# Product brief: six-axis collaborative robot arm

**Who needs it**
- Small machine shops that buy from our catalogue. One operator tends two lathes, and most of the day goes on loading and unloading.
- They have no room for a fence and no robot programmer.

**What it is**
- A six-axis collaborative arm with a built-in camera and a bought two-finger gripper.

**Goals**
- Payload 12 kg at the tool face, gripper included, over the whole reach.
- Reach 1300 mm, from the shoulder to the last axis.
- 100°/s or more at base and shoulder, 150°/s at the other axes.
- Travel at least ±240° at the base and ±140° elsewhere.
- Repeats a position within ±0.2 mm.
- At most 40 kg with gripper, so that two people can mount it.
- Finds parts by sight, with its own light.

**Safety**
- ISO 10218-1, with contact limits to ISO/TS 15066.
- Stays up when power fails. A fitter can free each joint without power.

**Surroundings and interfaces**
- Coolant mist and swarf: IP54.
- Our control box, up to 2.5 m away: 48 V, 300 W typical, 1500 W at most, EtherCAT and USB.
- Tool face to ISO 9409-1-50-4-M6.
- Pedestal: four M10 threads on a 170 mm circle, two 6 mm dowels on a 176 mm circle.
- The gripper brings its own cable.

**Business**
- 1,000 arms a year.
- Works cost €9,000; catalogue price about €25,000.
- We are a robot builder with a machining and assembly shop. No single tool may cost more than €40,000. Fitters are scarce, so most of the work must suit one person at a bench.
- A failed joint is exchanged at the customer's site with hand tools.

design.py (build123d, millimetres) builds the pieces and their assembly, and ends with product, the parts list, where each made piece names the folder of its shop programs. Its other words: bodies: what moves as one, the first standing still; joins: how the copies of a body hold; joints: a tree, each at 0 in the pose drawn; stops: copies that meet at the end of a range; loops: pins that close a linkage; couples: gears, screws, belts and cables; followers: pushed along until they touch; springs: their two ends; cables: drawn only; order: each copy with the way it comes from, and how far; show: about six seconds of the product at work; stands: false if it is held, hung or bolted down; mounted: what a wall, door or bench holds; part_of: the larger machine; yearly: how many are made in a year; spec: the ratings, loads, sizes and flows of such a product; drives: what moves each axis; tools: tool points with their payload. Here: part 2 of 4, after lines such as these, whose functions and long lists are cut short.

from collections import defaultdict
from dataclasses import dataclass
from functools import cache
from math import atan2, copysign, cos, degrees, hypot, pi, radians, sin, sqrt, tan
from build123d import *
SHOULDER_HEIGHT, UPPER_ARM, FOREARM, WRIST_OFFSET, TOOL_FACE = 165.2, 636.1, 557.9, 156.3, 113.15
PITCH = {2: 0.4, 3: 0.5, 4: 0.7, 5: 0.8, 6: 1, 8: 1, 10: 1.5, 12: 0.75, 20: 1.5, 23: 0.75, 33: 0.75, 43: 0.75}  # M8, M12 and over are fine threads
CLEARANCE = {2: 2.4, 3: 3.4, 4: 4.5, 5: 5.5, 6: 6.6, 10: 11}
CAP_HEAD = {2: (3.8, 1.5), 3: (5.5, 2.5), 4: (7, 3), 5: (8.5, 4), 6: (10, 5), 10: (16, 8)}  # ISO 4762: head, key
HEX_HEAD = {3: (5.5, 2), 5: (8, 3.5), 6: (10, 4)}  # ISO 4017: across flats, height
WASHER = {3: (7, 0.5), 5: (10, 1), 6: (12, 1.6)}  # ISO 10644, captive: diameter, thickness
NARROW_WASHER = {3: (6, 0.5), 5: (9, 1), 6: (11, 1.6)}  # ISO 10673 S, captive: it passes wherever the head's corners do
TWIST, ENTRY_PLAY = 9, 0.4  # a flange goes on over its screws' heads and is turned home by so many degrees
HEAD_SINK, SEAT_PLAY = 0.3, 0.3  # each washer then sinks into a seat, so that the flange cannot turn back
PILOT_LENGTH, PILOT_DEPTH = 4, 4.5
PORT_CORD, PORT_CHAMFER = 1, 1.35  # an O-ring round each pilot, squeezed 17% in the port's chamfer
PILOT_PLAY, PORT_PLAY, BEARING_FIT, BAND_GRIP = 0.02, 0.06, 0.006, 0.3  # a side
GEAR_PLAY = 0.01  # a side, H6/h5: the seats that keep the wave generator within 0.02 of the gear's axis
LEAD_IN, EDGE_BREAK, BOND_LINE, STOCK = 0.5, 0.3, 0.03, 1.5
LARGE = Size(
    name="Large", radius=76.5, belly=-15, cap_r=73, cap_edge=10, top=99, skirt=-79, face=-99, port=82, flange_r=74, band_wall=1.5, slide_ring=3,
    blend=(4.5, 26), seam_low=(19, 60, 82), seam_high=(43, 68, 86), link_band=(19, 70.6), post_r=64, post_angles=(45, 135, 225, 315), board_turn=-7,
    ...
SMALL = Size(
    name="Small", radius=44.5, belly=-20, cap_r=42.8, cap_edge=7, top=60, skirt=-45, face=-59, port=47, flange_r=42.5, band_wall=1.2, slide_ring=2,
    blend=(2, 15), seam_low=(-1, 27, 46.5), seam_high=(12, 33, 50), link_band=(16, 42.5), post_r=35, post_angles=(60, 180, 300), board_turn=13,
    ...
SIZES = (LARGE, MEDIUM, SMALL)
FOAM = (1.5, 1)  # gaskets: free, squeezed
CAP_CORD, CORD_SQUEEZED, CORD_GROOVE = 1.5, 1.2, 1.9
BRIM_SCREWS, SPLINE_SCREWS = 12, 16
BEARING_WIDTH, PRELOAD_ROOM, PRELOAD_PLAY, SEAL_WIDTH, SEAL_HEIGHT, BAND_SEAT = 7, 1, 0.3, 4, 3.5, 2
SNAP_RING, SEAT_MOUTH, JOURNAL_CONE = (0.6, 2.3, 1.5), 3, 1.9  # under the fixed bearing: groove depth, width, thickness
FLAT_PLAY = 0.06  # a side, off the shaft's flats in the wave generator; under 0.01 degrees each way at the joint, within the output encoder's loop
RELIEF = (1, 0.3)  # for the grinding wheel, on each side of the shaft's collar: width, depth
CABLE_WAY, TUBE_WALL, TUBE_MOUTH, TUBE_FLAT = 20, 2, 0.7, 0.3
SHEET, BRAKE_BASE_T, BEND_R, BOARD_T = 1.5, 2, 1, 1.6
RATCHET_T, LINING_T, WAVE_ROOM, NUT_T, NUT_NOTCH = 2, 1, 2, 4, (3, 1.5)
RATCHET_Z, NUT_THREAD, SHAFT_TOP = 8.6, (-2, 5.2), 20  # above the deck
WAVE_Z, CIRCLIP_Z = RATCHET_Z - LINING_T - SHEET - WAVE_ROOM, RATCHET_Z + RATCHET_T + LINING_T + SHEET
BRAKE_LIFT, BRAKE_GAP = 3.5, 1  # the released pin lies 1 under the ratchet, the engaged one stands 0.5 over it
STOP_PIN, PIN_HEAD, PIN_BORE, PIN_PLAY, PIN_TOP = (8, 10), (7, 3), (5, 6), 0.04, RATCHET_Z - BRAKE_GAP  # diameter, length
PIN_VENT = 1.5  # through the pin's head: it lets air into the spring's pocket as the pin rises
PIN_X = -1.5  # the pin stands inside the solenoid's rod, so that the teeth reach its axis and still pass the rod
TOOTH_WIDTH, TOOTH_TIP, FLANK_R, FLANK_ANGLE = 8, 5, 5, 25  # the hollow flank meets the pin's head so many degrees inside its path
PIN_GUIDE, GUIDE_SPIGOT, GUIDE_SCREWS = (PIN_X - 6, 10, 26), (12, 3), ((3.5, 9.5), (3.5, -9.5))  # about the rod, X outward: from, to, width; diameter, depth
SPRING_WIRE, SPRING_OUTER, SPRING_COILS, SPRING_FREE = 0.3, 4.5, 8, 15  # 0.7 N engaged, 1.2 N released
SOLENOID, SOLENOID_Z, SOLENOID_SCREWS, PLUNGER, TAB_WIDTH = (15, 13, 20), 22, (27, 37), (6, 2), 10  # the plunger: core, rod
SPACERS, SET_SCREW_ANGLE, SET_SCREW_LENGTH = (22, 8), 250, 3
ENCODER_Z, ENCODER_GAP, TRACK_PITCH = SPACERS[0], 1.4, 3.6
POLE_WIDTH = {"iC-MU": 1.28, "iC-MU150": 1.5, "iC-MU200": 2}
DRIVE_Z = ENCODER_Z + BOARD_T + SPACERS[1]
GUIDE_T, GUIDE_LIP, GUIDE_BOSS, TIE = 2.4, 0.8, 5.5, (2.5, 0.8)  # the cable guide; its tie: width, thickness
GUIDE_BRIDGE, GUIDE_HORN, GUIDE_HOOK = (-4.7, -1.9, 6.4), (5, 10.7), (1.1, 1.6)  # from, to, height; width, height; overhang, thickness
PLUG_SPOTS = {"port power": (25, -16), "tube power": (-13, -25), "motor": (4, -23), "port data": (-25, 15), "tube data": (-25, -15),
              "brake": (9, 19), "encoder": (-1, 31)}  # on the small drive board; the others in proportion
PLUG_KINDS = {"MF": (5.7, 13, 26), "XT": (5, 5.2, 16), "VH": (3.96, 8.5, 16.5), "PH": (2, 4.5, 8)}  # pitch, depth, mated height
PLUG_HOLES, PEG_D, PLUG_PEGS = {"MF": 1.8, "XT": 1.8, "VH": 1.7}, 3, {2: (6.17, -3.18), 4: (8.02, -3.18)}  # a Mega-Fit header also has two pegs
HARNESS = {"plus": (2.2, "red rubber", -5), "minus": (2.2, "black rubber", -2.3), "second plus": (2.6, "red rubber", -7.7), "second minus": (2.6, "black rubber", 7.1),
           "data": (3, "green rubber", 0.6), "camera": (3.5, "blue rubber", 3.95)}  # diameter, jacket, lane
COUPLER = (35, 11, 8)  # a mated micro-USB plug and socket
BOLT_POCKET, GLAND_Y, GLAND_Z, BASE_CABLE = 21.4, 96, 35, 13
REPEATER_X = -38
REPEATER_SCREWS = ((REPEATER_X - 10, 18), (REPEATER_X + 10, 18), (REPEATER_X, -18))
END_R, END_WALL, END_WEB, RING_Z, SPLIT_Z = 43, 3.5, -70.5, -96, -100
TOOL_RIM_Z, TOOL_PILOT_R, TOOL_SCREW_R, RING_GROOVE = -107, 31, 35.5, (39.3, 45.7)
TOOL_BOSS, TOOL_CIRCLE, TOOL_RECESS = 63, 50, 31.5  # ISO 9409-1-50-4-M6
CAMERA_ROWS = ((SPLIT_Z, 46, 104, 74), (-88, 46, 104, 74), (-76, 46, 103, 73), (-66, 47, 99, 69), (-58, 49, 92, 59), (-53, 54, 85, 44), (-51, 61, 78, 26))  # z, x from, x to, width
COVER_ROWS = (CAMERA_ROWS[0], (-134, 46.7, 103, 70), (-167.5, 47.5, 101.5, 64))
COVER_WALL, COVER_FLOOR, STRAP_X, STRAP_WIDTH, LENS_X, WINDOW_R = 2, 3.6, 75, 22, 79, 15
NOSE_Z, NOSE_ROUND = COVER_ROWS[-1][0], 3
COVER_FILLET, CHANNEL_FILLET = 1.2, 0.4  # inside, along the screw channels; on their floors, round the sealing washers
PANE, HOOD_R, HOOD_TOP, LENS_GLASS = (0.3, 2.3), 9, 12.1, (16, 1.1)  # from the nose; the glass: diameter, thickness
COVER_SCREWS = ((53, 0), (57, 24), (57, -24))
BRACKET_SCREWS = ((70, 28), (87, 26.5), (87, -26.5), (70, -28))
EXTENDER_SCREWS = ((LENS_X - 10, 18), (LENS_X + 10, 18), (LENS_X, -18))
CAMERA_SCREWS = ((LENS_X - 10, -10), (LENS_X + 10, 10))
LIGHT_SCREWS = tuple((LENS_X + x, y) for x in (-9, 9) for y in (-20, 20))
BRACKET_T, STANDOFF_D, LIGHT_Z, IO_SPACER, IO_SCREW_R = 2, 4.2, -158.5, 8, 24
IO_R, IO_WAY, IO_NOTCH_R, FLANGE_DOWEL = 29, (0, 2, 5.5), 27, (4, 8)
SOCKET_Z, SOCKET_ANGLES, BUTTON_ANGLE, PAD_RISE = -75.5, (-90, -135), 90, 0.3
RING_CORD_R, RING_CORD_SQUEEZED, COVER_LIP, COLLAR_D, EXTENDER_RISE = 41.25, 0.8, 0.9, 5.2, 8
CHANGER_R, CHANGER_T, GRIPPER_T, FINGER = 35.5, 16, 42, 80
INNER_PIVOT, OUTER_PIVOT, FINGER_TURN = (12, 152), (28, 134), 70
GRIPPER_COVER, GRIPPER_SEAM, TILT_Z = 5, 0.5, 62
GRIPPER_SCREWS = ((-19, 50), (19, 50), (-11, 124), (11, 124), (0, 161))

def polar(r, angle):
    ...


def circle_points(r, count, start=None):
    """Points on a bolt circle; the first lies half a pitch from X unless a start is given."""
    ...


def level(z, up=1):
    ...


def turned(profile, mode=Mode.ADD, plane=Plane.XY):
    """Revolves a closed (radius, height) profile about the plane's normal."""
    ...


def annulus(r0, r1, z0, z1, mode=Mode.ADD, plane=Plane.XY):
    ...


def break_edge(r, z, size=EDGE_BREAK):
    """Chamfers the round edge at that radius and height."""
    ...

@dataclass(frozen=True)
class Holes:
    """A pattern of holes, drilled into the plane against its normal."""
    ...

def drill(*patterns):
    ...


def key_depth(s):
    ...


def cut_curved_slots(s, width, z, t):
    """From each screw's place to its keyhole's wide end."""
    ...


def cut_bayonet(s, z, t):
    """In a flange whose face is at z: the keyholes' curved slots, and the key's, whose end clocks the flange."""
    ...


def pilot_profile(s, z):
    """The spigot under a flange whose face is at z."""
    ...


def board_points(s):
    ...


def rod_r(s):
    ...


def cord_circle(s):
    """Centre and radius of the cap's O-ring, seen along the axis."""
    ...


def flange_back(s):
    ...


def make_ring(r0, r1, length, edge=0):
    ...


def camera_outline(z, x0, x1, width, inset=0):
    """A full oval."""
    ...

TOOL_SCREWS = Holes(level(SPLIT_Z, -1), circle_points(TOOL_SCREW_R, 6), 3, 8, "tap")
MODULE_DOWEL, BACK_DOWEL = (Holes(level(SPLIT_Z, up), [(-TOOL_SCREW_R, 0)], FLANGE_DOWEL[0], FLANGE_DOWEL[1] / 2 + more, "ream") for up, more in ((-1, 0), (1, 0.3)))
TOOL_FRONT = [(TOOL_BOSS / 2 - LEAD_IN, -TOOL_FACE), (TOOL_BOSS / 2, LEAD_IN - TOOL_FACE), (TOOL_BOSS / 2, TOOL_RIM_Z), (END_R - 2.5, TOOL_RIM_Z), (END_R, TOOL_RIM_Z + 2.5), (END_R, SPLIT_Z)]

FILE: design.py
TOOL_BACK = [(TOOL_PILOT_R - PILOT_PLAY, SPLIT_Z), (TOOL_PILOT_R - PILOT_PLAY, SPLIT_Z + 1.5), (TOOL_PILOT_R - PILOT_PLAY - LEAD_IN, SPLIT_Z + 2)]
TOOL_POCKET = [(20, SPLIT_Z + 2), (20, SPLIT_Z - 4.5)]  # room for the leads' bends
TOOL_BORE = [(TOOL_RECESS / 2 + LEAD_IN, -TOOL_FACE), (TOOL_RECESS / 2, LEAD_IN - TOOL_FACE), (TOOL_RECESS / 2, 6.5 - TOOL_FACE)]
TOOL_HOLES = (Holes(level(-TOOL_FACE, -1), circle_points(TOOL_CIRCLE / 2, 4), 6, 10, "tap"),
              Holes(level(-TOOL_FACE, -1), [(TOOL_CIRCLE / 2, 0)], 6, 7, "ream"),
              Holes(level(TOOL_RIM_Z, -1), TOOL_SCREWS.points, CLEARANCE[3], 8),
              Holes(level(TOOL_RIM_Z, -1), TOOL_SCREWS.points, 6, 3.5, "counterbore"))


def make_tool_flange():
    """Six screws seated on metal clamp it with 2.5 kN each, which holds 80 N m by friction; a dowel clocks it."""
    with BuildPart() as flange:
        turned([*TOOL_FRONT, *TOOL_BACK, *TOOL_POCKET, (0, TOOL_POCKET[-1][1]), (0, TOOL_BORE[-1][1]), *TOOL_BORE[::-1]])
        drill(*TOOL_HOLES, BACK_DOWEL)
    return flange.part


@cache
def cover_body(inset=0):
    """The camera cover as a solid with its three screw channels, or the same so far inside."""
    (z0, *first), middle, (z1, *last) = COVER_ROWS
    floor = SPLIT_Z - COVER_FLOOR + inset * (COVER_FLOOR + 2) / COVER_WALL
    with BuildPart() as channels:
        for x, y in COVER_SCREWS:
            with BuildSketch(level(floor, -1)):
                SlotCenterPoint((x - 8, y * 1.3), (x, y), 6.5 + 1.6 * inset)
            extrude(amount=75, taper=-0.8)
        fillet(channels.edges().group_by(Axis.Z)[-1], CHANNEL_FILLET)
    with BuildPart() as body:
        loft([Face(camera_outline(*row, inset)) for row in ((z0 + inset / 2, *first), middle, (z1 + inset, *last))])
        if inset == COVER_WALL:  # the hollow has no sharp corner
            add(channels.part, mode=Mode.SUBTRACT)
            fillet([edge for edge in body.edges().filter_by(GeomType.BSPLINE) if abs((edge % 0.5).Z) > 0.9], COVER_FILLET)
            fillet(body.faces().sort_by(Axis.Z)[0].edges(), NOSE_ROUND - inset)
        else:
            fillet(body.faces().sort_by(Axis.Z)[0].edges(), NOSE_ROUND)
            add(channels.part, mode=Mode.SUBTRACT)
    return body.part


def light_boss(r0, r1, z0):
    return [Pos(x, y) * turned([(0, z0), (r0, z0), (r1, LIGHT_Z), (0, LIGHT_Z)], Mode.PRIVATE) for x, y in LIGHT_SCREWS]


def gasket_room(inset, collar):
    """The cover's top inside its lip and round its collars."""
    with BuildSketch() as room:
        add(Face(camera_outline(0, *CAMERA_ROWS[0][1:], inset)))
        with Locations(*COVER_SCREWS):
            Circle(collar / 2, mode=Mode.SUBTRACT)
    return room.sketch


def make_camera_gasket():
    with BuildPart() as gasket:
        extrude(gasket_room(COVER_LIP + 0.1, COLLAR_D + 0.2), FOAM[0], dir=(0, 0, 1))
        extrude(gasket_room(COVER_LIP + 3.3, COLLAR_D + 6.6), FOAM[0], dir=(0, 0, 1), mode=Mode.SUBTRACT)
    return gasket.part


def make_camera_cover():
    with BuildPart() as cover:
        add(cover_body())
        add(cover_body(COVER_WALL), mode=Mode.SUBTRACT)
        extrude(Pos(0, 0, SPLIT_Z - FOAM[1]) * gasket_room(COVER_LIP, COLLAR_D), FOAM[0], dir=(0, 0, 1), mode=Mode.SUBTRACT)
        add(light_boss(2.5, 2.3, NOSE_Z + 1))
        add(light_boss(0.8, 0.88, NOSE_Z + COVER_WALL), mode=Mode.SUBTRACT)
        annulus(0, WINDOW_R + 0.15, NOSE_Z - 1, NOSE_Z + 3, Mode.SUBTRACT, Plane((LENS_X, 0, 0)))
        drill(Holes(level(SPLIT_Z), COVER_SCREWS, CLEARANCE[3], COVER_FLOOR + 1))
    return cover.part


WINDOW = [(HOOD_R + 0.05, PANE[0]), (WINDOW_R - 0.1, PANE[0]), (WINDOW_R, 3.15), (17.5, 3.15), (17.6, LIGHT_Z - NOSE_Z), (15.6, LIGHT_Z - NOSE_Z), (15.5, 5.1), (13.1, 5.1),
          (13, PANE[1]), (HOOD_R + 0.05, PANE[1])]
HOOD_OUTSIDE = [(HOOD_R, PANE[0]), (HOOD_R, PANE[1]), (HOOD_R + 0.5, PANE[1]), (HOOD_R + 0.5, 3.1), (7.2, 7.5), (7.2, HOOD_TOP)]
HOOD_BORE = [*((LENS_GLASS[0] / 2 + 0.05, PANE[0] + z) for z in (0, LENS_GLASS[1])), (7.3, PANE[0] + LENS_GLASS[1]), (6.2, 7), (6.2, HOOD_TOP)]


def make_light_window():
    """A ring over the lamps alone."""
    with BuildPart() as window:
        turned(WINDOW)
    return window.part


def make_lens_hood():
    """A black tube from the lens through light board and window, shut by a coated glass of its own: no lamp shines on what the lens looks through. It leaves a field of 65 degrees."""
    with BuildPart() as hood:
        turned(HOOD_OUTSIDE + HOOD_BORE[::-1])
    return hood.part


def make_camera_bracket():
    with BuildPart() as bracket:
        with BuildSketch():
            with Locations((LENS_X - 0.5, 0)):
                RectangleRounded(30, 64, 8)
            with Locations(*BRACKET_SCREWS, *CAMERA_SCREWS):
                Circle(CLEARANCE[3] / 2, mode=Mode.SUBTRACT)
            with Locations(*EXTENDER_SCREWS):
                Circle(STANDOFF_D / 2, mode=Mode.SUBTRACT)
        extrude(amount=BRACKET_T)
    return bracket.part


# ================================================================ drive train
def spline_z(s):
    """The face of the circular spline."""
    return s.face + s.flange_t + 1


def bearing_z(s):
    """Undersides of the motor shaft's two bearings."""
    return spline_z(s) + 2 - BEARING_WIDTH, s.seat - SEAL_WIDTH - 1 - BEARING_WIDTH


def cam_z(s):
    return spline_z(s) + 2, spline_z(s) + 2 + round(0.35 * s.pitch_r)


def rotor_z(s):
    return s.stator[0] + 3, s.stator[1] - 3


def bearing_seat(r, mouth, floor):
    return [(r + LEAD_IN, mouth), (r, mouth + copysign(LEAD_IN, floor - mouth)), (r, floor)]


def spline_pilot_r(s):
    """The ground mouth of the circular spline, short of its teeth."""
    return s.pitch_r + 0.2


def flange_profiles(s):
    """The output flange: its outer side, its gear side, its bores."""
    seat, back, hub, floor, tube = s.flange_r - s.band_wall, flange_back(s), spline_z(s) + 2, bearing_z(s)[0] - PRELOAD_ROOM, s.tube_r - 0.5 + BOND_LINE
    pilot = spline_pilot_r(s) - GEAR_PLAY
    return ([*pilot_profile(s, s.face), (s.flange_r - LEAD_IN, s.face), (s.flange_r, s.face + LEAD_IN)],
            [(s.flange_r, back - s.slide_ring), (seat, back - s.slide_ring), (seat, back), (s.spline_r, back), (s.spline_r, spline_z(s)),
             (pilot, spline_z(s)), (pilot, hub - LEAD_IN), (pilot - LEAD_IN, hub)],
            [*bearing_seat(s.bearing_r + BEARING_FIT, hub, floor),  # H6: this bearing floats on its preload washer
             (tube + 0.2, floor), (tube, floor - 0.3), (tube, s.face - PILOT_LENGTH)])


def spline_screw_z(s):
    d, _, length = s.gear_screw
    return spline_z(s) + round(1.65 * d) - length


def track_depth(s):
    """The washers run in tracks as deep as they are thick, so the heads stand clear for the spanner."""
    return NARROW_WASHER[s.bolt[0]][1]


def head_seats(s):
    corners = HEX_HEAD[s.bolt[0]][0] / cos(radians(30))
    return Holes(level(flange_back(s)), circle_points(s.bolt_r, s.bolt[2]), round(corners + ENTRY_PLAY, 1), track_depth(s) + HEAD_SINK, "counterbore")


def flange_holes(s):
    """The keyholes' wide ends, and the holes of the screws that go into the gear."""
    d, boss, inner = s.gear_screw[0], s.face - PILOT_LENGTH, circle_points(s.inner_r, SPLINE_SCREWS)
    count, entry = s.bolt[2], head_seats(s).d
    return (Holes(level(s.face, -1), circle_points(s.bolt_r, count, 180 / count - TWIST), entry, s.flange_t + 1),
            Holes(level(boss, -1), inner, CLEARANCE[d], spline_z(s) - boss + 0.5),
            Holes(level(boss, -1), inner, CAP_HEAD[d][0] + 0.5, spline_screw_z(s) - boss, "counterbore"))


def make_output_flange(s):
    with BuildPart() as flange:
        turned([point for side in flange_profiles(s) for point in side])
        drill(head_seats(s), *flange_holes(s))
        cut_curved_slots(s, head_seats(s).d, flange_back(s) - track_depth(s), track_depth(s))
        cut_bayonet(s, s.face, s.flange_t)
    return flange.part


def plate_profiles(s):
    """The bearing plate: its outside, its bearing seat, its seal seat."""
    hub, rim, low, seal, lip = min(s.bearing_r + 5, s.pitch_r - 1.5), s.gear_r - GEAR_PLAY, bearing_z(s)[1], s.journal_r + SEAL_HEIGHT, s.journal_r + 2.5
    return ([(hub, low - SEAT_MOUTH), (hub, s.plate), (rim, s.plate), (rim, s.seat - LEAD_IN), (rim - LEAD_IN, s.seat)],
            [*bearing_seat(s.bearing_r + BEARING_FIT, low - SEAT_MOUTH, low + BEARING_WIDTH), (lip, low + BEARING_WIDTH)],  # H6, between shoulder and snap ring
            [(seal + LEAD_IN, s.seat), (seal, s.seat - LEAD_IN), (seal, s.seat - SEAL_WIDTH), (lip, s.seat - SEAL_WIDTH)])


def snap_groove(s):
    """The snap ring holds the fixed bearing against its shoulder: radius, from, to."""
    return s.bearing_r + SNAP_RING[0], bearing_z(s)[1] - SNAP_RING[2] - 0.03, bearing_z(s)[1] + 0.07


def gear_screw_holes(s):
    return Holes(level(s.seat), circle_points(s.outer_r, BRIM_SCREWS), CLEARANCE[s.gear_screw[0]], s.seat - s.ring + 1)


def make_bearing_plate(s):
    outside, bearing, seal = plate_profiles(s)
    with BuildPart() as plate:
        turned(outside + seal + bearing[::-1])
        annulus(0, *snap_groove(s), Mode.SUBTRACT)
        drill(gear_screw_holes(s))
    return plate.part


def rotor_seat_r(s):
    """Also the radius of the clutch nut's thread."""
    return s.journal_r - 1


def clutch_seat_r(s):
    return s.journal_r - 1.5


def shaft_profile(s, stock=0):
    """Bearing and lip seal ride onto the upper journal over a 15 degree cone. The journals are ground to k5, which leaves a C3 bearing 3 microns of play or more."""
    j, (low, high), top, rotor, clutch = s.journal_r, bearing_z(s), s.deck + SHAFT_TOP, rotor_seat_r(s), clutch_seat_r(s)
    seat, collar, shoulder, thread_end = j + BEARING_FIT + stock, j + 1.5 + stock, rotor_z(s)[0], s.deck + NUT_THREAD[1]
    return [(j - LEAD_IN, low), (seat, low + LEAD_IN + stock), (seat, low + BEARING_WIDTH), (collar, low + BEARING_WIDTH), (collar, high), (seat, high),
            (seat, shoulder - JOURNAL_CONE * (1 + stock / LEAD_IN)), (j - LEAD_IN, shoulder), (rotor, shoulder), (rotor, thread_end - LEAD_IN), (clutch, thread_end),
            (clutch, top - LEAD_IN), (clutch - LEAD_IN, top)]


def shaft_reliefs(s):
    """Radius, from, to."""
    (low, high), (width, depth) = bearing_z(s), RELIEF
    return [(s.journal_r - depth, z, z + width) for z in (low + BEARING_WIDTH - width, high)]


def cam_flat(s):
    """From the axis to each flat in the wave generator's bore."""
    return s.journal_r + 0.5


def shaft_flats(s):
    """Pairs of flats that drive the wave generator and the clutch's washers: distance from the axis, from, to."""
    return (cam_flat(s) - FLAT_PLAY, *cam_z(s)), (clutch_seat_r(s) - 0.7, s.deck + NUT_THREAD[1], s.deck + SHAFT_TOP)


def circlip_groove(s):
    """DIN 471: radius, from, to."""
    z = s.deck + CIRCLIP_Z
    return s.circlip[0] / 2, z - 0.1, z + s.circlip[1]


def make_motor_shaft(s):
    outside = shaft_profile(s)
    with BuildPart() as shaft:
        turned([*outside, (s.shaft_bore_r, outside[-1][1]), (s.shaft_bore_r, outside[0][1])])
        for r, z0, z1 in (circlip_groove(s), *shaft_reliefs(s)):
            annulus(r, s.journal_r + 1, z0, z1, Mode.SUBTRACT)
        for across, z0, z1 in shaft_flats(s):
            with Locations((across + 2, 0, (z0 + z1) / 2), (-across - 2, 0, (z0 + z1) / 2)):
                Box(4, 40, z1 - z0, mode=Mode.SUBTRACT)
    return shaft.part


def output_ring_z(s):
    return s.deck + ENCODER_Z + BOARD_T + ENCODER_GAP


def tube_profile(s):
    seat, low, top, shoulder = s.tube_r - 0.5, s.face - PILOT_LENGTH, s.deck + DRIVE_Z + BOARD_T + 0.3, bearing_z(s)[0] - PRELOAD_ROOM
    return [(seat - 0.3, low), (seat, low + 0.3), (seat, shoulder), (s.tube_r, shoulder), (s.tube_r, output_ring_z(s)), (seat, output_ring_z(s)), (seat, top - 0.3), (seat - 0.3, top)]


def tube_flat(s):
    """For the encoder ring's set screw: distance from the axis, from."""
    return s.tube_r - 0.5 - TUBE_FLAT, output_ring_z(s) + 1


def make_cable_tube(s):
    outside = tube_profile(s)
    with BuildPart() as tube:
        turned([*outside, (s.tube_r - TUBE_WALL, outside[-1][1]), (s.tube_r - TUBE_WALL, outside[0][1])])
        for _, z in (outside[0], outside[-1]):
            break_edge(s.tube_r - TUBE_WALL, z, TUBE_MOUTH)
        with Locations((tube_flat(s)[0], 0, tube_flat(s)[1])):
            Box(2, 20, 20, align=(Align.MIN, Align.CENTER, Align.MIN), mode=Mode.SUBTRACT)
    return tube.part


def roller_row(s, r):
    """The row of crossed rollers, as a vee between the two rings."""
    middle, half = (s.ring + s.brim) / 2, round(s.gear_r / 16, 1)
    return [(r, middle - half), (r + half, middle), (r, middle + half)]


def grease_rings(s):
    """Mean radii of the O-rings on the circular spline and on the flexspline's brim."""
    return round(s.pitch_r + 1.2) + 0.5, s.spline_r + 3


def make_gear_outer_ring(s):
    rim = s.gear_r - GEAR_PLAY
    with BuildPart() as ring:
        turned([(rim, s.ring), (s.spline_r + 1, s.ring), *roller_row(s, s.spline_r + 1), (s.spline_r + 1, s.brim), (rim, s.brim)])
        drill(gear_screw_holes(s))
    return ring.part


def spline_threads(s):
    return Holes(level(spline_z(s), -1), circle_points(s.inner_r, SPLINE_SCREWS), s.gear_screw[0], round(1.65 * s.gear_screw[0]) + 1.5, "counterbore")


def make_circular_spline(s):
    race, groove = s.spline_r + 0.96, grease_rings(s)[0]
    with BuildPart() as spline:
        turned([(s.pitch_r + 0.03, spline_z(s)), (s.spline_r, spline_z(s)), (s.spline_r, s.ring), (race, s.ring), *roller_row(s, race), (race, s.brim - 1), (s.pitch_r + 0.03, s.brim - 1)])
        annulus(groove - 0.7, groove + 0.7, spline_z(s), spline_z(s) + 0.8, Mode.SUBTRACT)
        annulus(0, spline_pilot_r(s), spline_z(s), cam_z(s)[0] + 0.3, Mode.SUBTRACT)
        break_edge(spline_pilot_r(s), spline_z(s))
        drill(spline_threads(s))
    return spline.part


def make_flexspline(s):
    mouth, bore, groove, rim = cam_z(s)[0] + 0.5, s.pitch_r - 0.8, grease_rings(s)[1], s.gear_r - GEAR_PLAY
    with BuildPart() as hat:
        turned([(bore, mouth), (s.pitch_r - 0.05, mouth), (s.pitch_r - 0.05, cam_z(s)[1]), (bore + 0.5, cam_z(s)[1] + 1), (bore + 0.5, s.plate - 1.3), (s.spline_r + 1, s.plate - 1.3),
                (s.spline_r + 1, s.brim), (rim, s.brim), (rim, s.plate), (s.spline_r + 1, s.plate), (s.spline_r + 1, s.plate - 0.8), (bore, s.plate - 0.8)])
        annulus(groove - 0.7, groove + 0.7, s.plate - 0.8, s.plate, Mode.SUBTRACT)
        drill(gear_screw_holes(s))
    return hat.part


def make_wave_generator(s):
    (low, high), rim = cam_z(s), s.pitch_r - 0.85
    with BuildPart() as cam:
        turned([(0, low), (s.journal_r + 1.9, low), (s.journal_r + 1.9, low + 0.5), (rim, low + 0.5), (rim, high), (0, high)])
        with BuildSketch(level(low)):
            Circle(s.journal_r + 1.5 + GEAR_PLAY)
            Rectangle(2 * cam_flat(s), 2 * rim, mode=Mode.INTERSECT)
        extrude(amount=high - low, mode=Mode.SUBTRACT)
    return cam.part


def make_stator(s):
    (low, high), bore, yoke = s.stator, s.rotor_r + 0.5, s.stator_r - 3
    with BuildPart() as stator:
        annulus(yoke, s.stator_r, low, high)
        break_edge(s.stator_r, high, LEAD_IN)
        annulus(bore, bore + 1, *rotor_z(s))
        with BuildSketch(level(low + 0.5)):  # twelve wound teeth
            with PolarLocations(0, 12):
                Polygon((bore + 0.3, -0.17 * bore), (yoke + 0.5, -0.21 * yoke), (yoke + 0.5, 0.21 * yoke), (bore + 0.3, 0.17 * bore), align=None)
        extrude(amount=high - low - 1)
    return stator.part


def make_rotor(s):
    low, high = rotor_z(s)
    with BuildPart() as rotor:
        with BuildSketch(level(low)):
            Circle(s.rotor_r)
            Circle(rotor_seat_r(s) + BOND_LINE, mode=Mode.SUBTRACT)
            with PolarLocations(s.rotor_r, 10):  # gaps between the magnets
                Rectangle(4, 1.5, mode=Mode.SUBTRACT)
        extrude(amount=high - low)
        break_edge(rotor_seat_r(s) + BOND_LINE, low, 0.2)
    return rotor.part


def make_shaft_seal(s):
    j, rim = s.journal_r, s.journal_r + SEAL_HEIGHT
    with BuildPart() as seal:
        turned([(rim, 0), (rim, SEAL_WIDTH), (j + 0.8, SEAL_WIDTH), (j, 1.2), (j, 0.8), (j + 0.9, 0.5), (j + 1.6, 3), (rim - 1, 3), (rim - 1, 0)])
    return seal.part


def set_screw_threads(s):
    """In the hubs of the encoder rings: the motor's screw bears on a flat of the shaft, the output's on the cable tube."""
    tips = (shaft_flats(s)[1][0], s.deck + ENCODER_Z - 4.8), (tube_flat(s)[0], output_ring_z(s) + 2.9)
    return [Holes(Plane.YZ.offset(r + SET_SCREW_LENGTH + 0.8), [(0, z)], 2, SET_SCREW_LENGTH + 1, "counterbore") for r, z in tips]


def master_tracks(s):
    """Radii of the motor's and the output's master track. Both rings are nonius rings on steel hubs: the field of such narrow poles
    has fallen under 2% at the other ring's sensor, which is 0.03 degrees."""
    return [round(POLE_WIDTH[sensor] * pairs / pi, 2) for sensor, pairs in s.code_rings]


def make_motor_encoder_ring(s):
    bore, rim, z, face = clutch_seat_r(s) + PILOT_PLAY, round(master_tracks(s)[0] + 1.3, 1), circlip_groove(s)[2], s.deck + ENCODER_Z - ENCODER_GAP
    with BuildPart() as ring:
        turned([(bore, z + 0.3), (bore + 0.3, z), (bore + 2.9, z), (bore + 2.9, face - 2), (rim, face - 2), (rim, face), (bore, face)])
        drill(set_screw_threads(s)[0])
    return ring.part


def make_output_encoder_ring(s):
    bore, rim, z = s.tube_r - 0.5 + PILOT_PLAY, round(master_tracks(s)[1] + 1.3, 1), output_ring_z(s)
    with BuildPart() as ring:
        turned([(bore, z + 0.3), (bore + 0.2, z), (rim, z), (rim, z + 1.5), (bore + 3, z + 1.5), (bore + 3, z + 4.5), (bore, z + 4.5)])
        drill(set_screw_threads(s)[1])
    return ring.part


# ================================================================ brake; Z from the deck
# The ratchet rides on the motor shaft between two friction discs, so a pin that falls in at full speed stops the ratchet alone (0.3 J, under 3 kN).
# The nut is set until it slips at 3.3, 1.8 or 0.6 N m. That holds 400, 180 or 60 N m at the joint and, with the gear's own friction,
# brakes with 555, 250 or 85: under the gears' momentary limits of 892, 369 and 110.
TAB_X = SOLENOID[0] / 2 - BEND_R  # where the solenoid's tab begins to bend up
SPRING_FITTED = GUIDE_SPIGOT[1] + PIN_TOP - STOP_PIN[1] + PIN_BORE[1]


def clutch_r(s):
    return s.journal_r + 4


def bend(plane, t, width):
    """A quarter bend that leaves the plane's origin along its X and turns toward its Y."""
    with BuildSketch(plane) as section:
        with Locations((0, BEND_R + t)):
            Circle(BEND_R + t)
            Circle(BEND_R, mode=Mode.SUBTRACT)
            Rectangle(9, 9, align=(Align.MIN, Align.MAX), mode=Mode.INTERSECT)
    extrude(section.sketch, width / 2, both=True)


def brake_base_floor():
    """The foot of the solenoid's bracket, notched round the stop pin."""
    with BuildSketch() as floor:
        RectangleRounded(TAB_X, PIN_GUIDE[2], 1, align=(Align.MIN, Align.CENTER))
        with Locations((PIN_X, 0)):
            Circle(STOP_PIN[0] / 2 + 0.5, mode=Mode.SUBTRACT)
        with Locations(*GUIDE_SCREWS):
            Circle(1.6, mode=Mode.SUBTRACT)
    return floor.sketch


def make_brake_base():
    knee = BRAKE_BASE_T + BEND_R
    with BuildPart() as base:
        extrude(brake_base_floor(), BRAKE_BASE_T)
        bend(Plane((TAB_X, 0, 0), x_dir=(1, 0, 0), z_dir=(0, -1, 0)), BRAKE_BASE_T, TAB_WIDTH)
        with BuildSketch(Plane.YZ.offset(TAB_X + BEND_R)):
            with Locations((0, knee)):
                Rectangle(TAB_WIDTH, SOLENOID_Z + SOLENOID[2] - PIN_TOP - knee, align=(Align.CENTER, Align.MIN))
            with Locations(*[(0, z - PIN_TOP) for z in SOLENOID_SCREWS]):
                Circle(CLEARANCE[2] / 2, mode=Mode.SUBTRACT)
        extrude(amount=BRAKE_BASE_T)
    return base.part


def pin_guide_outline():
    x0, x1, width = PIN_GUIDE
    with BuildSketch() as outline:
        with Locations(((x0 + x1) / 2, 0)):
            RectangleRounded(x1 - x0, width, 4)
    return outline.sketch


GUIDE_FOOT = (GUIDE_SPIGOT[0] / 2 - 0.05, 0.2 - GUIDE_SPIGOT[1])
GUIDE_BORE = Holes(level(PIN_TOP), [(PIN_X, 0)], STOP_PIN[0], PIN_TOP + GUIDE_SPIGOT[1] + 1, "ream")


def make_pin_guide():
    with BuildPart() as guide:
        extrude(pin_guide_outline(), PIN_TOP)
        annulus(0, *GUIDE_FOOT, 0, plane=Plane((PIN_X, 0, 0)))
        drill(GUIDE_BORE, Holes(level(PIN_TOP), GUIDE_SCREWS, CLEARANCE[3], PIN_TOP + 1))
    return guide.part

def stop_pin_profile(stock=0):
    """Only the head is struck. It stays 0.5 clear of the guide's bore, so a mark on it cannot jam the ground shank."""
    r, head, shoulder, edge = (STOP_PIN[0] - PIN_PLAY) / 2, PIN_HEAD[0] / 2, -PIN_HEAD[1], 0.2
    return [(head - edge, 0), (head, -edge), (head, shoulder), (r + stock, shoulder - (r + stock - head)), (r + stock, edge + stock - STOP_PIN[1]), (r - edge, -STOP_PIN[1])]


def make_stop_pin():
    with BuildPart() as pin:
        turned([(0, 0), *stop_pin_profile(), (0, -STOP_PIN[1])])
        annulus(0, PIN_BORE[0] / 2, -STOP_PIN[1], PIN_BORE[1] - STOP_PIN[1], Mode.SUBTRACT)
        Hole(PIN_VENT / 2)
    return pin.part


def make_ratchet(s):
    """Hollow flanks take the pin's head 1.3 under the tips: 0.4 GPa at the slip torque and 2.2 GPa in a blow of 3 kN, where the steel yields at 2.5."""
    root, tip, gap = clutch_r(s), rod_r(s) + PIN_X, FLANK_R - PIN_HEAD[0] / 2
    centre, across = hypot(tip + gap * sin(radians(FLANK_ANGLE)), gap * cos(radians(FLANK_ANGLE))), TOOTH_TIP / 2 + FLANK_R
    with BuildPart() as ratchet:
        with BuildSketch() as outline:
            with PolarLocations(0, 4, 45):
                Rectangle(tip + 1, TOOTH_WIDTH, align=(Align.MIN, Align.CENTER))
                with Locations(*[(sqrt(centre ** 2 - across ** 2), side * across) for side in (1, -1)]):
                    Circle(FLANK_R, mode=Mode.SUBTRACT)
            Circle(tip, mode=Mode.INTERSECT)
            Circle(root)
            fillet([v for v in outline.vertices() if abs(v.Y) > 1 and hypot(v.X, v.Y) < root + 0.1], 2)
            fillet([v for v in outline.vertices() if hypot(v.X, v.Y) > tip - 0.1], 0.4)
            Circle(clutch_seat_r(s) + 0.1, mode=Mode.SUBTRACT)
        extrude(amount=RATCHET_T)
    return ratchet.part


def make_friction_disc(s):
    return make_ring(clutch_seat_r(s) + 0.3, clutch_r(s), LINING_T)


def make_clutch_washer(s):
    with BuildPart() as washer:
        with BuildSketch():
            Circle(clutch_r(s))
            with BuildSketch(mode=Mode.SUBTRACT):
                Circle(clutch_seat_r(s) + 0.1)
                Rectangle(2 * shaft_flats(s)[1][0] + 0.2, 2 * clutch_r(s), mode=Mode.INTERSECT)
        extrude(amount=SHEET)
    return washer.part


def make_clutch_nut(s):
    width, depth = NUT_NOTCH
    with BuildPart() as nut:
        with BuildSketch():
            Circle(clutch_r(s))
            Circle(rotor_seat_r(s), mode=Mode.SUBTRACT)
            with PolarLocations(clutch_r(s) - depth + width, 4):  # for a hook spanner
                SlotOverall(2 * width, width, mode=Mode.SUBTRACT)
        extrude(amount=NUT_T)
    return nut.part


def make_brake_spring():
    return make_ring(SPRING_OUTER / 2 - SPRING_WIRE, SPRING_OUTER / 2, SPRING_FITTED)


def wavy_ring(inner, outer, strip, waves, room):
    with BuildPart() as washer:
        annulus(inner, outer, -0.1, room + 0.1)
        for side in (1, -1):
            with BuildSketch(level(room / 2 + side * 0.6 * strip)):
                Circle(outer + 1)
                with PolarLocations(outer, waves, side * 90 / waves):
                    Rectangle(20, inner / 4, mode=Mode.SUBTRACT)
            extrude(amount=side * room, mode=Mode.SUBTRACT)
    return washer.part


def make_wave_washer(s):
    """Presses with about 200, 135 or 60 N."""
    return wavy_ring(rotor_seat_r(s) + 0.3, clutch_r(s) - 0.5, *s.wave_washer[:2], WAVE_ROOM)


def make_preload_washer(s):
    """Presses the floating bearing, and through it the wave generator, against the gear's thrust."""
    width, strip, waves, _ = s.preload_washer
    outer = s.bearing_r - PRELOAD_PLAY
    return wavy_ring(outer - width, outer, strip, waves, PRELOAD_ROOM)


def open_ring(r0, r1, t):
    with BuildPart() as clip:
        with BuildSketch():
            Circle(r1)
            Circle(r0, mode=Mode.SUBTRACT)
            with Locations((r0, 0)):
                Rectangle(8, 5, mode=Mode.SUBTRACT)
        extrude(amount=t)
    return clip.part


def make_circlip(s):
    return open_ring(s.circlip[0] / 2, s.circlip[0] / 2 + 3, s.circlip[1])


def make_snap_ring(s):
    return open_ring(snap_groove(s)[0] - SNAP_RING[1], snap_groove(s)[0], SNAP_RING[2])


SOLENOID_THREADS = Holes(Plane.YZ.offset(SOLENOID[0] / 2), [(0, z) for z in SOLENOID_SCREWS], 2, 4.3, "counterbore")


def make_solenoid():
    """Its 96 ohm coil takes the full 48 V for 0.1 s (1000 ampere-turns, 1.7 N over the open gap), and then holds on a quarter of it."""
    low, high = SOLENOID_Z, SOLENOID_Z + SOLENOID[2]
    with BuildPart() as solenoid:
        with Locations((0, 0, (low + high) / 2)):
            Box(*SOLENOID)
        annulus(0, PLUNGER[1] / 2 + 0.05, low, high, Mode.SUBTRACT)
        annulus(0, PLUNGER[0] / 2 + 0.05, low + 2, high - 2, Mode.SUBTRACT)
        drill(SOLENOID_THREADS)
    return solenoid.part


def make_plunger():
    """Its rod stands on the stop pin; a finger on its knob frees the joint."""
    core, rod, low, knob = PLUNGER[0] / 2, PLUNGER[1] / 2, SOLENOID_Z + 2, SOLENOID_Z + SOLENOID[2] + 0.5
    high = SOLENOID_Z + SOLENOID[2] - 2 - BRAKE_LIFT
    with BuildPart() as plunger:
        turned([(0, PIN_TOP), (rod, PIN_TOP), (rod, low), (core, low), (core, high), (rod, high), (rod, knob), (core, knob), (core, knob + 2), (0, knob + 2)])
    return plunger.part


# ================================================================ boards
def plug_spot(s, name):
    return tuple(round(v * (s.post_r + 4) / (SMALL.post_r + 4)) for v in PLUG_SPOTS[name])


def joint_board_outline(s, bore):
    """A ring, notched for the cables, the solenoid and the cap's posts."""
    with BuildSketch() as outline:
        Circle(s.post_r + 4)
        Circle(bore, mode=Mode.SUBTRACT)
        for angle, start, length, width in ((0, s.notch_r, 50, CABLE_WAY - 1), (s.brake_angle, rod_r(s) - SOLENOID[0] / 2 - 1, SOLENOID[0] + 8, SOLENOID[1] + 2)):
            with PolarLocations(start, 1, angle):
                RectangleRounded(length, width, 1.5, align=(Align.MIN, Align.CENTER), mode=Mode.SUBTRACT)
        for angle in s.post_angles:
            SlotCenterPoint(polar(s.post_r + 5, angle), polar(s.post_r, angle), 6.6, mode=Mode.SUBTRACT)
    return outline.sketch


def drive_plugs(s):
    kinds = {"port power": s.power_plug, "tube power": s.power_plug, "motor": ("VH", s.motor_poles), "port data": ("PH", 4), "tube data": ("PH", 4), "brake": ("PH", 2)}
    return {name: (*kind, *plug_spot(s, name), 0) for name, kind in kinds.items()}


def pole_spots(kind, poles, x=0, y=0, angle=0):
    """A Mega-Fit has two rows of poles, the others one."""
    pitch, rows = PLUG_KINDS[kind][0], (0.5, -0.5) if kind == "MF" else (0,)
    count = poles // len(rows)
    return [tuple(Vector(x, y) + Vector(k - (count - 1) / 2, row).rotate(Axis.Z, angle) * pitch)[:2] for row in rows for k in range(count)]


def bare_board(outline, holes, plugs=()):
    """A board with its screw holes (points, diameter), and those of its power plugs."""
    holes = holes + [(pole_spots(*plug), PLUG_HOLES[plug[0]]) for plug in plugs if plug[0] in PLUG_HOLES]
    holes += [([(x + side * PLUG_PEGS[poles][0], y + PLUG_PEGS[poles][1]) for side in (1, -1)], PEG_D) for kind, poles, x, y, _ in plugs if kind == "MF"]
    with BuildPart() as board:
        extrude(outline, BOARD_T)
        drill(*[Holes(level(BOARD_T), points, d, 2 * BOARD_T) for points, d in holes])
    return board.part


def guide_bosses(s):
    return circle_points(s.tube_r + 4.5, 2, 0)


def make_drive_board(s):
    return bare_board(joint_board_outline(s, s.tube_r + 1.1), [(board_points(s), 3.2), (guide_bosses(s), 2.4)], drive_plugs(s).values())


def make_encoder_board(s):
    return bare_board(joint_board_outline(s, s.tube_r + 0.5), [(board_points(s), 3.2)])


def cable_guide_profile(s):
    journal, skirt, rim, lip = s.tube_r - 0.4, s.tube_r + 1, s.tube_r + 2.4, s.tube_r - TUBE_WALL - 0.5
    return [(journal + 0.3, -2.4), (skirt - 0.3, -2.4), (skirt, -2.1), (skirt, 0), (rim, 0), (rim - 0.1, GUIDE_T), (lip + 0.8, GUIDE_T), (lip + 0.2, GUIDE_T - 0.3),
            (lip, GUIDE_T - 0.8), (lip, GUIDE_LIP), (journal, GUIDE_LIP), (journal, -2.1)]


HORN_OUTLINE = [(side * (GUIDE_HORN[0] / 2 - draft), z) for side, draft, z in ((-1, 0, GUIDE_LIP), (1, 0, GUIDE_LIP), (1, 0.15, GUIDE_HORN[1]), (-1, 0.15, GUIDE_HORN[1]))]


def make_cable_guide(s):
    """On the drive board: the upper bearing of the cable tube, a still lip that keeps the leads off its turning mouth, and their anchor.
    That is a bridge from rim to rim, good for a pull of 100 N, with a horn whose hook shuts the tie in."""
    (x0, x1, height), top, (overhang, hook), end = GUIDE_BRIDGE, GUIDE_HORN[1], GUIDE_HOOK, s.tube_r + 0.5
    bridge = ([(-end, GUIDE_LIP), (end, GUIDE_LIP), (end - 2, height), (2 - end, height)], [(x0 + 0.2, GUIDE_LIP), (x1, GUIDE_LIP), (x1 - 0.1, height), (x0 + 0.3, height)])
    horn = (HORN_OUTLINE, [(x0 + 0.1, GUIDE_LIP), (x1 - 0.1, GUIDE_LIP), (x1 - 0.25, top), (x0 - overhang, top), (x0 - overhang, top - hook), (x0, top - hook)])
    with BuildPart() as guide:
        turned(cable_guide_profile(s))
        for front, side in (bridge, horn):
            with BuildSketch(Plane.YZ):
                Polygon(*front, align=None)
            blank = extrude(amount=-end, mode=Mode.PRIVATE)
            with BuildSketch(Plane.XZ):
                Polygon(*side, align=None)
            add(blank & extrude(amount=end, both=True, mode=Mode.PRIVATE))
        for x, y in guide_bosses(s):
            turned([(0.9, 0), (2.5, 0), (2.4, GUIDE_BOSS), (0.84, GUIDE_BOSS)], plane=Plane((x, y, 0)))
    return guide.part


def make_cable_tie(s):
    lanes = [(y - d / 2, y + d / 2) for lead, (d, _, y) in HARNESS.items() if s is LARGE or "second" not in lead]
    low, high, (width, t), x0, x1 = min(min(lanes)) - 0.3, max(max(lanes)) + 0.1, TIE, GUIDE_BRIDGE[0] + 0.03, -GUIDE_BRIDGE[1]
    with BuildPart() as tie:
        with BuildSketch():
            with Locations(((x0 + x1) / 2, (low + high) / 2)):
                RectangleRounded(x1 - x0 + 2 * t, high - low + 2 * t, 1.5 + t)
                RectangleRounded(x1 - x0, high - low, 1.5, mode=Mode.SUBTRACT)
            with Locations((x1 + t / 2, 0)):
                Rectangle(3, 4, align=(Align.MIN, Align.CENTER))
        extrude(amount=width)
    return tie.part


# The I/O board faces the tool flange, so its Y is the end module's turned over. On it and on the extender board no two plugs are alike, so no lead fits a wrong one.
IO_SCREWS = circle_points(IO_SCREW_R, 3)
IO_PLUGS = {"power": ("XT", 2, -14, -3, -90), "data": ("PH", 4, -11, -17, 0), "digital": ("PH", 8, 4, 13, 0), "analogue": ("PH", 6, -14, 8, 0),
            "button": ("PH", 2, 0, -19, 0), "camera": ("PH", 7, 19, 3, 90)}  # kind, poles, x, y, angle
EXTENDER_PLUGS = {"bus": ("PH", 5, 73, 7.5, 90), "link": ("PH", 7, 69, -8, 90), "buttons": ("PH", 6, 77, -7, 90), "camera": ("PH", 4, 90, 7, -90), "light": ("PH", 2, 90, -14, 90)}
REPEATER_PLUGS = {"box": ("PH", 5, REPEATER_X, -10, 180), "arm": ("PH", 5, REPEATER_X, 10, 0)}
HUB_BOARD = (32, 44, 4)  # length, width, corner radius
LIGHT_PLUG = ("PH", 2, LENS_X, -20, 0)


def make_io_board():
    """The arm's leads come through its middle, those of the sockets and the button through notches."""
    with BuildSketch() as outline:
        Circle(IO_R)
        with Locations(IO_WAY[:2]):
            Circle(IO_WAY[2], mode=Mode.SUBTRACT)
        for angle in (*SOCKET_ANGLES, BUTTON_ANGLE):
            SlotCenterPoint(polar(IO_R + 2, -angle), polar(IO_NOTCH_R, -angle), 4, mode=Mode.SUBTRACT)
    return bare_board(outline.sketch, [(IO_SCREWS, 3.2)], IO_PLUGS.values())


def make_extender_board():
    return bare_board(Pos(LENS_X, 0) * RectangleRounded(*HUB_BOARD), [(EXTENDER_SCREWS, 3.2)])


def make_repeater_board():
    return bare_board(Pos(REPEATER_X, 0) * RectangleRounded(*HUB_BOARD), [(REPEATER_SCREWS, 3.2)])


def make_light_board():
    return bare_board(Pos(LENS_X, 0) * (RectangleRounded(28, 48, 4) - Circle(7.5)), [(LIGHT_SCREWS, 2.4)])


# ================================================================ standard parts and other bought units
def shank(d, length):
    return [(0, -length), (0.4 * d, -length), (d / 2, 0.1 * d - length), (d / 2, 0)]


def hexagon(across, z0, z1, mode=Mode.ADD):
    with BuildSketch(level(z0)) as outline:
        RegularPolygon(across / 2, 6, major_radius=False, rotation=30)
    extrude(outline.sketch, z1 - z0, mode=mode)


def make_cap_screw(d, length):
    head, key = CAP_HEAD[d]
    with BuildPart() as screw:
        turned([*shank(d, length), (head / 2, 0), (head / 2, 0.9 * d), (head / 2 - 0.1 * d, d), (0, d)])
        hexagon(key, 0.45 * d, d, Mode.SUBTRACT)
    return screw.part


def make_washer_screw(d, length, washer=WASHER):
    across, t = washer[d]
    with BuildPart() as screw:
        turned([*shank(d, length - t), (across / 2, 0), (across / 2, t), (0, t)])
        hexagon(HEX_HEAD[d][0], t, t + HEX_HEAD[d][1])
    return screw.part


def make_button_screw(d, length, head, height):
    with BuildPart() as screw:
        turned([*shank(d, length), (head / 2, 0), (head / 2, 0.2 * height), (0.4 * head, 0.65 * height), (0.23 * head, height), (0, height)])
        hexagon(2 * d / 3, 0.4 * height, height, Mode.SUBTRACT)
    return screw.part


def make_set_screw(d, length):
    with BuildPart() as screw:
        turned([*shank(d, length), (0, 0)])
        hexagon(0.45 * d, -0.6 * d, 0, Mode.SUBTRACT)
    return screw.part


def make_camera_coupler():
    length, width, height = COUPLER
    with BuildPart() as coupler:
        with BuildSketch(Plane.YZ):
            RectangleRounded(width, height, 2.5)
        extrude(amount=length / 2, both=True)
        chamfer([edge for face in coupler.faces().filter_by(Axis.X) for edge in face.edges()], 1.5)
    return coupler.part


def make_spacer(length):
    with BuildPart() as spacer:
        turned([*shank(3, 6), (0, 0)])
        hexagon(5, 0, length)
        annulus(0, 1.5, length - 6, length, Mode.SUBTRACT)
    return spacer.part


def make_dowel(d, length):
    with BuildPart() as dowel:
        turned([(0, 0), (0.4 * d, 0), (d / 2, 0.1 * d), (d / 2, length - 0.1 * d), (0.4 * d, length), (0, length)])
    return dowel.part


def make_key(s):
    width, length = s.key
    with BuildPart() as key:
        with BuildSketch(level(-key_depth(s))):
            SlotOverall(length, width)
        extrude(amount=width)
    return key.part


def make_o_ring(r, cord):
    with BuildPart() as ring:
        Torus(r, cord / 2)
    return ring.part


def make_plug(kind, poles):
    """A keyed header with its plug and latch."""
    pitch, depth, height = PLUG_KINDS[kind]
    length = 2 * pole_spots(kind, poles)[-1][0] + max(3.9, pitch)
    with BuildPart() as plug:
        Box(length, depth, 0.6 * height, align=(Align.CENTER, Align.CENTER, Align.MIN))
        Box(length - 0.6, 0.7 * depth, height, align=(Align.CENTER, Align.CENTER, Align.MIN))
        Box(length / 3, depth / 2, 0.9 * height, align=(Align.CENTER, Align.MIN, Align.MIN))
    return plug.part


def make_board_link():
    with BuildPart() as link:
        Box(8, 4, SPACERS[1], align=(Align.CENTER, Align.CENTER, Align.MIN))
    return link.part


def make_ring_terminal():
    with BuildPart() as terminal:
        with BuildSketch():
            Circle(4)
            Rectangle(8, 3.4, align=(Align.MAX, Align.CENTER))
            Circle(2.15, mode=Mode.SUBTRACT)
        extrude(amount=0.8)
        annulus(0, 2.2, 7, 13, plane=Plane((0, 0, 2.3), z_dir=(-1, 0, 0)))
    return terminal.part


def make_gland():
    with BuildPart() as gland:
        turned([(0, -10), (10, -10), (10, 10), (11.5, 10), (11.5, 22), (9.5, 26), (7.5, 27), (0, 27)])
        hexagon(24, 0, 5)
        hexagon(24, 11, 19)
        annulus(0, BASE_CABLE / 2, -10, 27, Mode.SUBTRACT)
    return gland.part


def make_button():
    with BuildPart() as button:
        turned([(0, -10), (6, -10), (6, 0), (7.2, 0), (7.2, 0.7), (5.6, 1.8), (4.4, 1.8), (4.4, 1), (4, 1), (4, 2), (0, 2.3)])
    return button.part


def make_tool_socket():
    with BuildPart() as socket:
        turned([(0, -10), (4, -10), (4, 0), (5, 0), (5, 1), (4, 1), (4, 4), (2.8, 4), (2.8, 0), (0, 0)])
    return socket.part


def make_socket_cap():
    with BuildPart() as cap:
        hexagon(11, 1, 6)
        annulus(0, 4, 1, 4.5, Mode.SUBTRACT)
        with Locations((0, 0, 6)):
            Box(9, 1.2, 1.4, mode=Mode.SUBTRACT)
    return cap.part


CAMERA_MOUNT = Holes(level(0), CAMERA_SCREWS, 3, 5, "counterbore")


def make_camera():
    with BuildPart() as camera:
        with Locations((LENS_X, 0, -15)):
            Box(29, 29, 30)
        turned([(0, -30), (12, -30), (12, -46), (8, -48), (8, -53), (6, -53), (5, -52), (0, -52.5)], plane=Plane((LENS_X, 0, 0)))
        drill(CAMERA_MOUNT)
    return camera.part


def make_quick_changer():
    with BuildPart() as changer:
        turned([(0, -3), (TOOL_RECESS / 2 - PILOT_PLAY, -3), (TOOL_RECESS / 2 - PILOT_PLAY, 0), (TOOL_BOSS / 2, 0), (CHANGER_R, 3), (CHANGER_R, CHANGER_T - 1),
                (CHANGER_R - 1, CHANGER_T), (15, CHANGER_T), (15, 8), (0, 8)])
        turned([(0, 30), (4, 30), (4, 37.5), (5.2, 37.5), (5.2, 42), (4.5, 42), (4.5, 43), (6, 43), (6, 52), (4, 54), (0, 54)],
               plane=Plane((0, 0, 9), z_dir=(0, -1, 0)))  # cable plug with its coupling nut
        sunk_heads(Plane((*polar(CHANGER_R, 160), 8), z_dir=polar(1, 160)), [(0, 0)], 4)
        drill(Holes(level(CHANGER_T), TOOL_HOLES[0].points, 10.5, CHANGER_T - 4, "counterbore"), Holes(level(5), TOOL_HOLES[0].points, CLEARANCE[6], 6),
              Holes(level(0, -1), TOOL_HOLES[1].points, 6.04, 5.5, "counterbore"))
    return changer.part


def finger_pins(points, d, length, mode=Mode.ADD):
    with BuildSketch(Plane.YZ) as pins:
        with Locations(*points):
            Circle(d / 2)
    extrude(pins.sketch, length / 2, both=True, mode=mode)


def sunk_heads(plane, points, d):
    """The flush socket screws of a bought unit."""
    with BuildSketch(plane) as heads:
        with Locations(*points):
            Circle(d / 2 + 0.3)
            Circle(d / 2, mode=Mode.SUBTRACT)
            RegularPolygon(d / 4, 6)
    extrude(heads.sketch, -1.5, mode=Mode.SUBTRACT)


def cheek(x):
    return Plane((x, 0, 0), x_dir=(0, x, 0), z_dir=(x, 0, 0))


def make_gripper_body():
    with BuildPart() as body:
        with BuildSketch(Plane.YZ) as outline:
            with BuildLine():
                Polyline((0, 42), (27, 42), (30, 46), (30, 92))
                Spline((30, 92), (35, 112), (42, 132), (35, 154), (18, 165), (0, 170), tangents=((0, 1), (-1, 0)))
                mirror(about=Plane.YZ)
            make_face()
        extrude(amount=GRIPPER_T / 2, both=True)
        chamfer([edge for face in body.faces().filter_by(Axis.X) for edge in face.edges()], 2.5)
        with BuildSketch(*[cheek(side * (GRIPPER_T / 2 - GRIPPER_COVER)) for side in (1, -1)]):  # the covers' seams
            Circle(200)
            add(offset(outline.sketch_local, -GRIPPER_SEAM, mode=Mode.PRIVATE), mode=Mode.SUBTRACT)
        extrude(amount=GRIPPER_SEAM, mode=Mode.SUBTRACT)
        turned([(0, 8.5), (15, 8.5), (15, CHANGER_T), (CHANGER_R - 1, CHANGER_T), (CHANGER_R, CHANGER_T + 1), (CHANGER_R, 28), (31, 31), (0, 31)])
        with BuildSketch(Plane.XZ):  # tilting bracket
            with Locations((0, TILT_Z)):
                Circle(15)
            Polygon((-22, 30), (22, 30), (22, 40), (15, 63), (-15, 63), (-22, 40), align=None)
        fork = extrude(amount=40, both=True, mode=Mode.PRIVATE)
        add(fork - Pos(0, 0, 70) * Box(60, 59, 60, mode=Mode.PRIVATE))
        annulus(0, 9, -42, 42, plane=Plane((0, 0, TILT_Z), z_dir=(0, 1, 0)))
        with Locations((0, 0, 152)):
            Box(24.2, 100, 50, mode=Mode.SUBTRACT)
        finger_pins([(side * y, z) for side in (1, -1) for y, z in (INNER_PIVOT, OUTER_PIVOT)], 5, 26)
        sunk_heads(cheek(-GRIPPER_T / 2), GRIPPER_SCREWS, 7)
        for side in (1, -1):
            sunk_heads(Plane((0, side * 42, TILT_Z), z_dir=(0, side, 0)), [(0, 0)], 10)
            sunk_heads(Plane((*polar(CHANGER_R, 180 + side * 35), 23), z_dir=polar(1, 180 + side * 35)), [(0, 0)], 4)
            drill(Holes(cheek(side * GRIPPER_T / 2), [(y * INNER_PIVOT[0], INNER_PIVOT[1]) for y in (1, -1)], 2.5, 1))
    return body.part


def finger_link(width, teeth=()):
    with BuildPart() as link:
        with BuildSketch(Plane.YZ):
            SlotCenterPoint((0, FINGER / 2), (0, 0), width)
            for angle in teeth:  # the two fingers mesh: module 1
                with PolarLocations(0, 1, angle):
                    Polygon((10, -0.8), (11.3, -0.85), (12, -0.73), (12.9, -0.36), (12.9, 0.36), (12, 0.73), (11.3, 0.85), (10, 0.8), align=None)
        extrude(amount=12, both=True)
        with Locations((0, 0, FINGER - 5)):
            Box(10.2, 30, 40, mode=Mode.SUBTRACT)
        finger_pins([(0, 0), (0, FINGER)], 5.06, 26, Mode.SUBTRACT)
        if teeth:
            with BuildSketch(cheek(12), cheek(-12)):  # the safety plates stand proud of both cheeks
                Circle(2 * FINGER)
                with Locations((0, FINGER / 2 + 5)):
                    RectangleRounded(width - 3, FINGER - 26, 4, mode=Mode.SUBTRACT)
            extrude(amount=-1.2, mode=Mode.SUBTRACT)
    return link.part


def make_finger(side):
    return finger_link(21, [180 + 15 * (k + side / 4) for k in range(-1, 7)])


def make_finger_tie():
    return finger_link(8.5)


def make_fingertip():
    heel = (OUTER_PIVOT[0] - INNER_PIVOT[0], OUTER_PIVOT[1] - INNER_PIVOT[1])
    with BuildPart() as tip:
        with BuildSketch(Plane.YZ):
            SlotCenterPoint((heel[0] / 2, heel[1] / 2), heel, 9)
            SlotCenterPoint((-2.5, 10), (0, 0), 10)
        extrude(amount=5, both=True)
        with BuildSketch(Plane.YZ):
            with Locations((0.2 - INNER_PIVOT[0], 16)):
                RectangleRounded(12, 32, 2, align=Align.MIN)
        extrude(amount=12, both=True)
        finger_pins([(0, 0), heel], 5, 24)
        for side in (1, -1):
            sunk_heads(cheek(side * 12), [(0, 0), (side * heel[0], heel[1])], 3.6)
    return tip.part


TOOL_CABLE, STRAP_T, BUCKLE_ANGLE = 6, 1.5, 20


def make_strap(r):
    """A hook-and-loop strap round a link and the gripper's cable, with its buckle."""
    with BuildPart() as strap:
        with BuildSketch():
            for mode, more in ((Mode.ADD, STRAP_T), (Mode.SUBTRACT, 0)):
                Circle(r + more, mode=mode)
                with Locations((r + STRAP_T + TOOL_CABLE / 2, 0)):
                    Circle(TOOL_CABLE / 2 + 0.2 + more, mode=mode)
        extrude(amount=10, both=True)
        with BuildSketch(Plane((*polar(r + STRAP_T / 2, BUCKLE_ANGLE), 0), x_dir=polar(1, BUCKLE_ANGLE + 90), z_dir=polar(1, BUCKLE_ANGLE))):
            RectangleRounded(14, 26, 3)
            RectangleRounded(9, 19, 1, mode=Mode.SUBTRACT)
        extrude(amount=3)
    return strap.part


# ================================================================ pieces: what each is made of, or bought as
DARK, LIGHT, SILVER, BAND = "#58585b", "#c6c7c9", "#c9cacd", "#3c3d40 rubber"
PIECES = {}


def made(name, material, finish, **more):
    PIECES[name] = {"folder": name.lower().replace(" ", "_"), "material": material, "finish": finish, **more}


def bought(name, sold_as, finish=None, grams=None, **more):
    PIECES[name] = {"bought": sold_as, **({"finish": finish} if finish else {}), **({"grams": grams} if grams else {}), **more}


def thread(male, d, z0, z1):
    return {"male": male, "d": d, "pitch": PITCH[d], "from": [0, 0, z0], "to": [0, 0, z1]}


def tapped(holes):
    at = lambda x, y, z: list(holes.plane.from_local_coords((x, y, z)))
    return [{"male": False, "d": holes.d, "pitch": PITCH[holes.d], "from": at(x, y, 0), "to": at(x, y, -holes.depth)} for x, y in holes.points]


for s in SIZES:
    n, j, (strip, waves, free) = s.name, s.journal_r, s.wave_washer
    made(f"{n} housing", "aluminium A356", f"{DARK} paint")
    made(f"{n} cap", "PC-ABS", f"{DARK} plastic")
    made(f"{n} cap rim", "PC-ABS", f"{LIGHT} plastic")
    made(f"{n} joint band", "rubber NBR", BAND)
    made(f"{n} link band", "rubber NBR", BAND)
    made(f"{n} output flange", "aluminium 7075-T6", "aluminium")
    made(f"{n} bearing plate", "aluminium 6061-T6", "aluminium")
    made(f"{n} motor shaft", "steel C45", "steel", threads=[thread(True, 2 * rotor_seat_r(s), *(s.deck + z for z in NUT_THREAD))])
    made(f"{n} cable tube", "aluminium 6061-T6", "aluminium")
    made(f"{n} cable guide", "acetal (POM)", "white plastic")
    made(f"{n} friction disc", "phenolic laminate", "brown plastic")
    made(f"{n} clutch washer", "steel DC01", "zinc steel")
    made(f"{n} clutch nut", "steel C45", "blackened steel", threads=[thread(False, 2 * rotor_seat_r(s), 0, NUT_T)])
    made(f"{n} slide ring", "acetal (POM)", f"{LIGHT} plastic")
    made(f"{n} ratchet", "steel C45", "blackened steel")
    made(f"{n} drive board", "FR4", "green plastic")
    made(f"{n} encoder board", "FR4", "green plastic")
    gear, motor = f"strain wave reducer {s.gear} with crossed roller bearing", f"frameless servo motor {s.motor}"
    bought(f"{n} gear outer ring", gear, "steel", s.gear_grams[0])
    bought(f"{n} circular spline", gear, "steel", s.gear_grams[1], threads=tapped(spline_threads(s)))
    bought(f"{n} flexspline", gear, "steel", s.gear_grams[2])
    bought(f"{n} wave generator", gear, "steel", s.gear_grams[3])
    bought(f"{n} stator", motor, "copper", s.motor_grams[0])
    bought(f"{n} rotor", motor, "blackened steel", s.motor_grams[1])
    for ring, share in (("inner", 0.6), ("outer", 1.1)):  # balls and seals count with the outer ring
        bought(f"{n} bearing {ring} ring", f"ball bearing {s.bearing}-2RS C3 {2 * j:g} x {2 * s.bearing_r:g} x {BEARING_WIDTH}", "steel", round(share * j))
    bought(f"{n} shaft seal", f"shaft seal G {2 * j:g} x {2 * (j + SEAL_HEIGHT):g} x {SEAL_WIDTH}", "black rubber", round(j / 5), material="rubber NBR")
    bought(f"{n} spline O-ring", f"ORING {2 * grease_rings(s)[0] - 1:g}x1")
    bought(f"{n} brim O-ring", f"ORING {2 * grease_rings(s)[1] - 1:g}x1")
    bought(f"{n} port O-ring", f"O-ring NBR 70 Shore {2 * s.pilot_r - 1:g} x {PORT_CORD}", "black rubber", material="rubber NBR")
    bought(f"{n} cap O-ring", f"O-ring NBR 50 Shore {round(2.07 * cord_circle(s)[1])} x {CAP_CORD}", "black rubber", material="rubber NBR")
    bought(f"{n} wave washer", f"wave spring washer {2 * rotor_seat_r(s) + 0.6:g} x {2 * clutch_r(s) - 1:g} x {strip}, {waves} waves, free height {free}", "blackened steel",
           material="spring steel", flexible=True)
    bought(f"{n} preload washer", "wave spring washer for a {:g} mm bearing bore, strip {} x {}, {} waves, free height {}".format(2 * s.bearing_r, *s.preload_washer), "blackened steel",
           material="spring steel", flexible=True)
    bought(f"{n} circlip", f"circlip DIN 471 {2 * clutch_seat_r(s):g} x {s.circlip[1]}", "blackened steel", material="spring steel", flexible=True)
    bought(f"{n} snap ring", f"circlip for bores, light series SB {2 * s.bearing_r:g} x {SNAP_RING[2]}", "blackened steel", material="spring steel", flexible=True)
    for ring, (sensor, pairs), holes, share in zip(("motor", "output"), s.code_rings, set_screw_threads(s), (1.5, 0.9)):
        bought(f"{n} {ring} encoder ring", f"absolute magnetic nonius encoder ring on steel hub, {pairs}/{pairs - 1} pole pairs, {POLE_WIDTH[sensor]} poles", "blackened steel",
               round(share * j), threads=tapped(holes))
BRAKE_COIL = "push solenoid 12 V 1.5 W, pulsed 48 V: 1.7 N at 3.5 mm, holds 5 N"
bought("Brake plunger", BRAKE_COIL, "steel", 4)
bought("Brake solenoid", BRAKE_COIL, "zinc steel", 19, threads=tapped(SOLENOID_THREADS))
made("Brake base", "steel DC01", "zinc steel")
made("Pin guide", "sintered steel", "blackened steel")
made("Stop pin", "steel C45", "blackened steel")
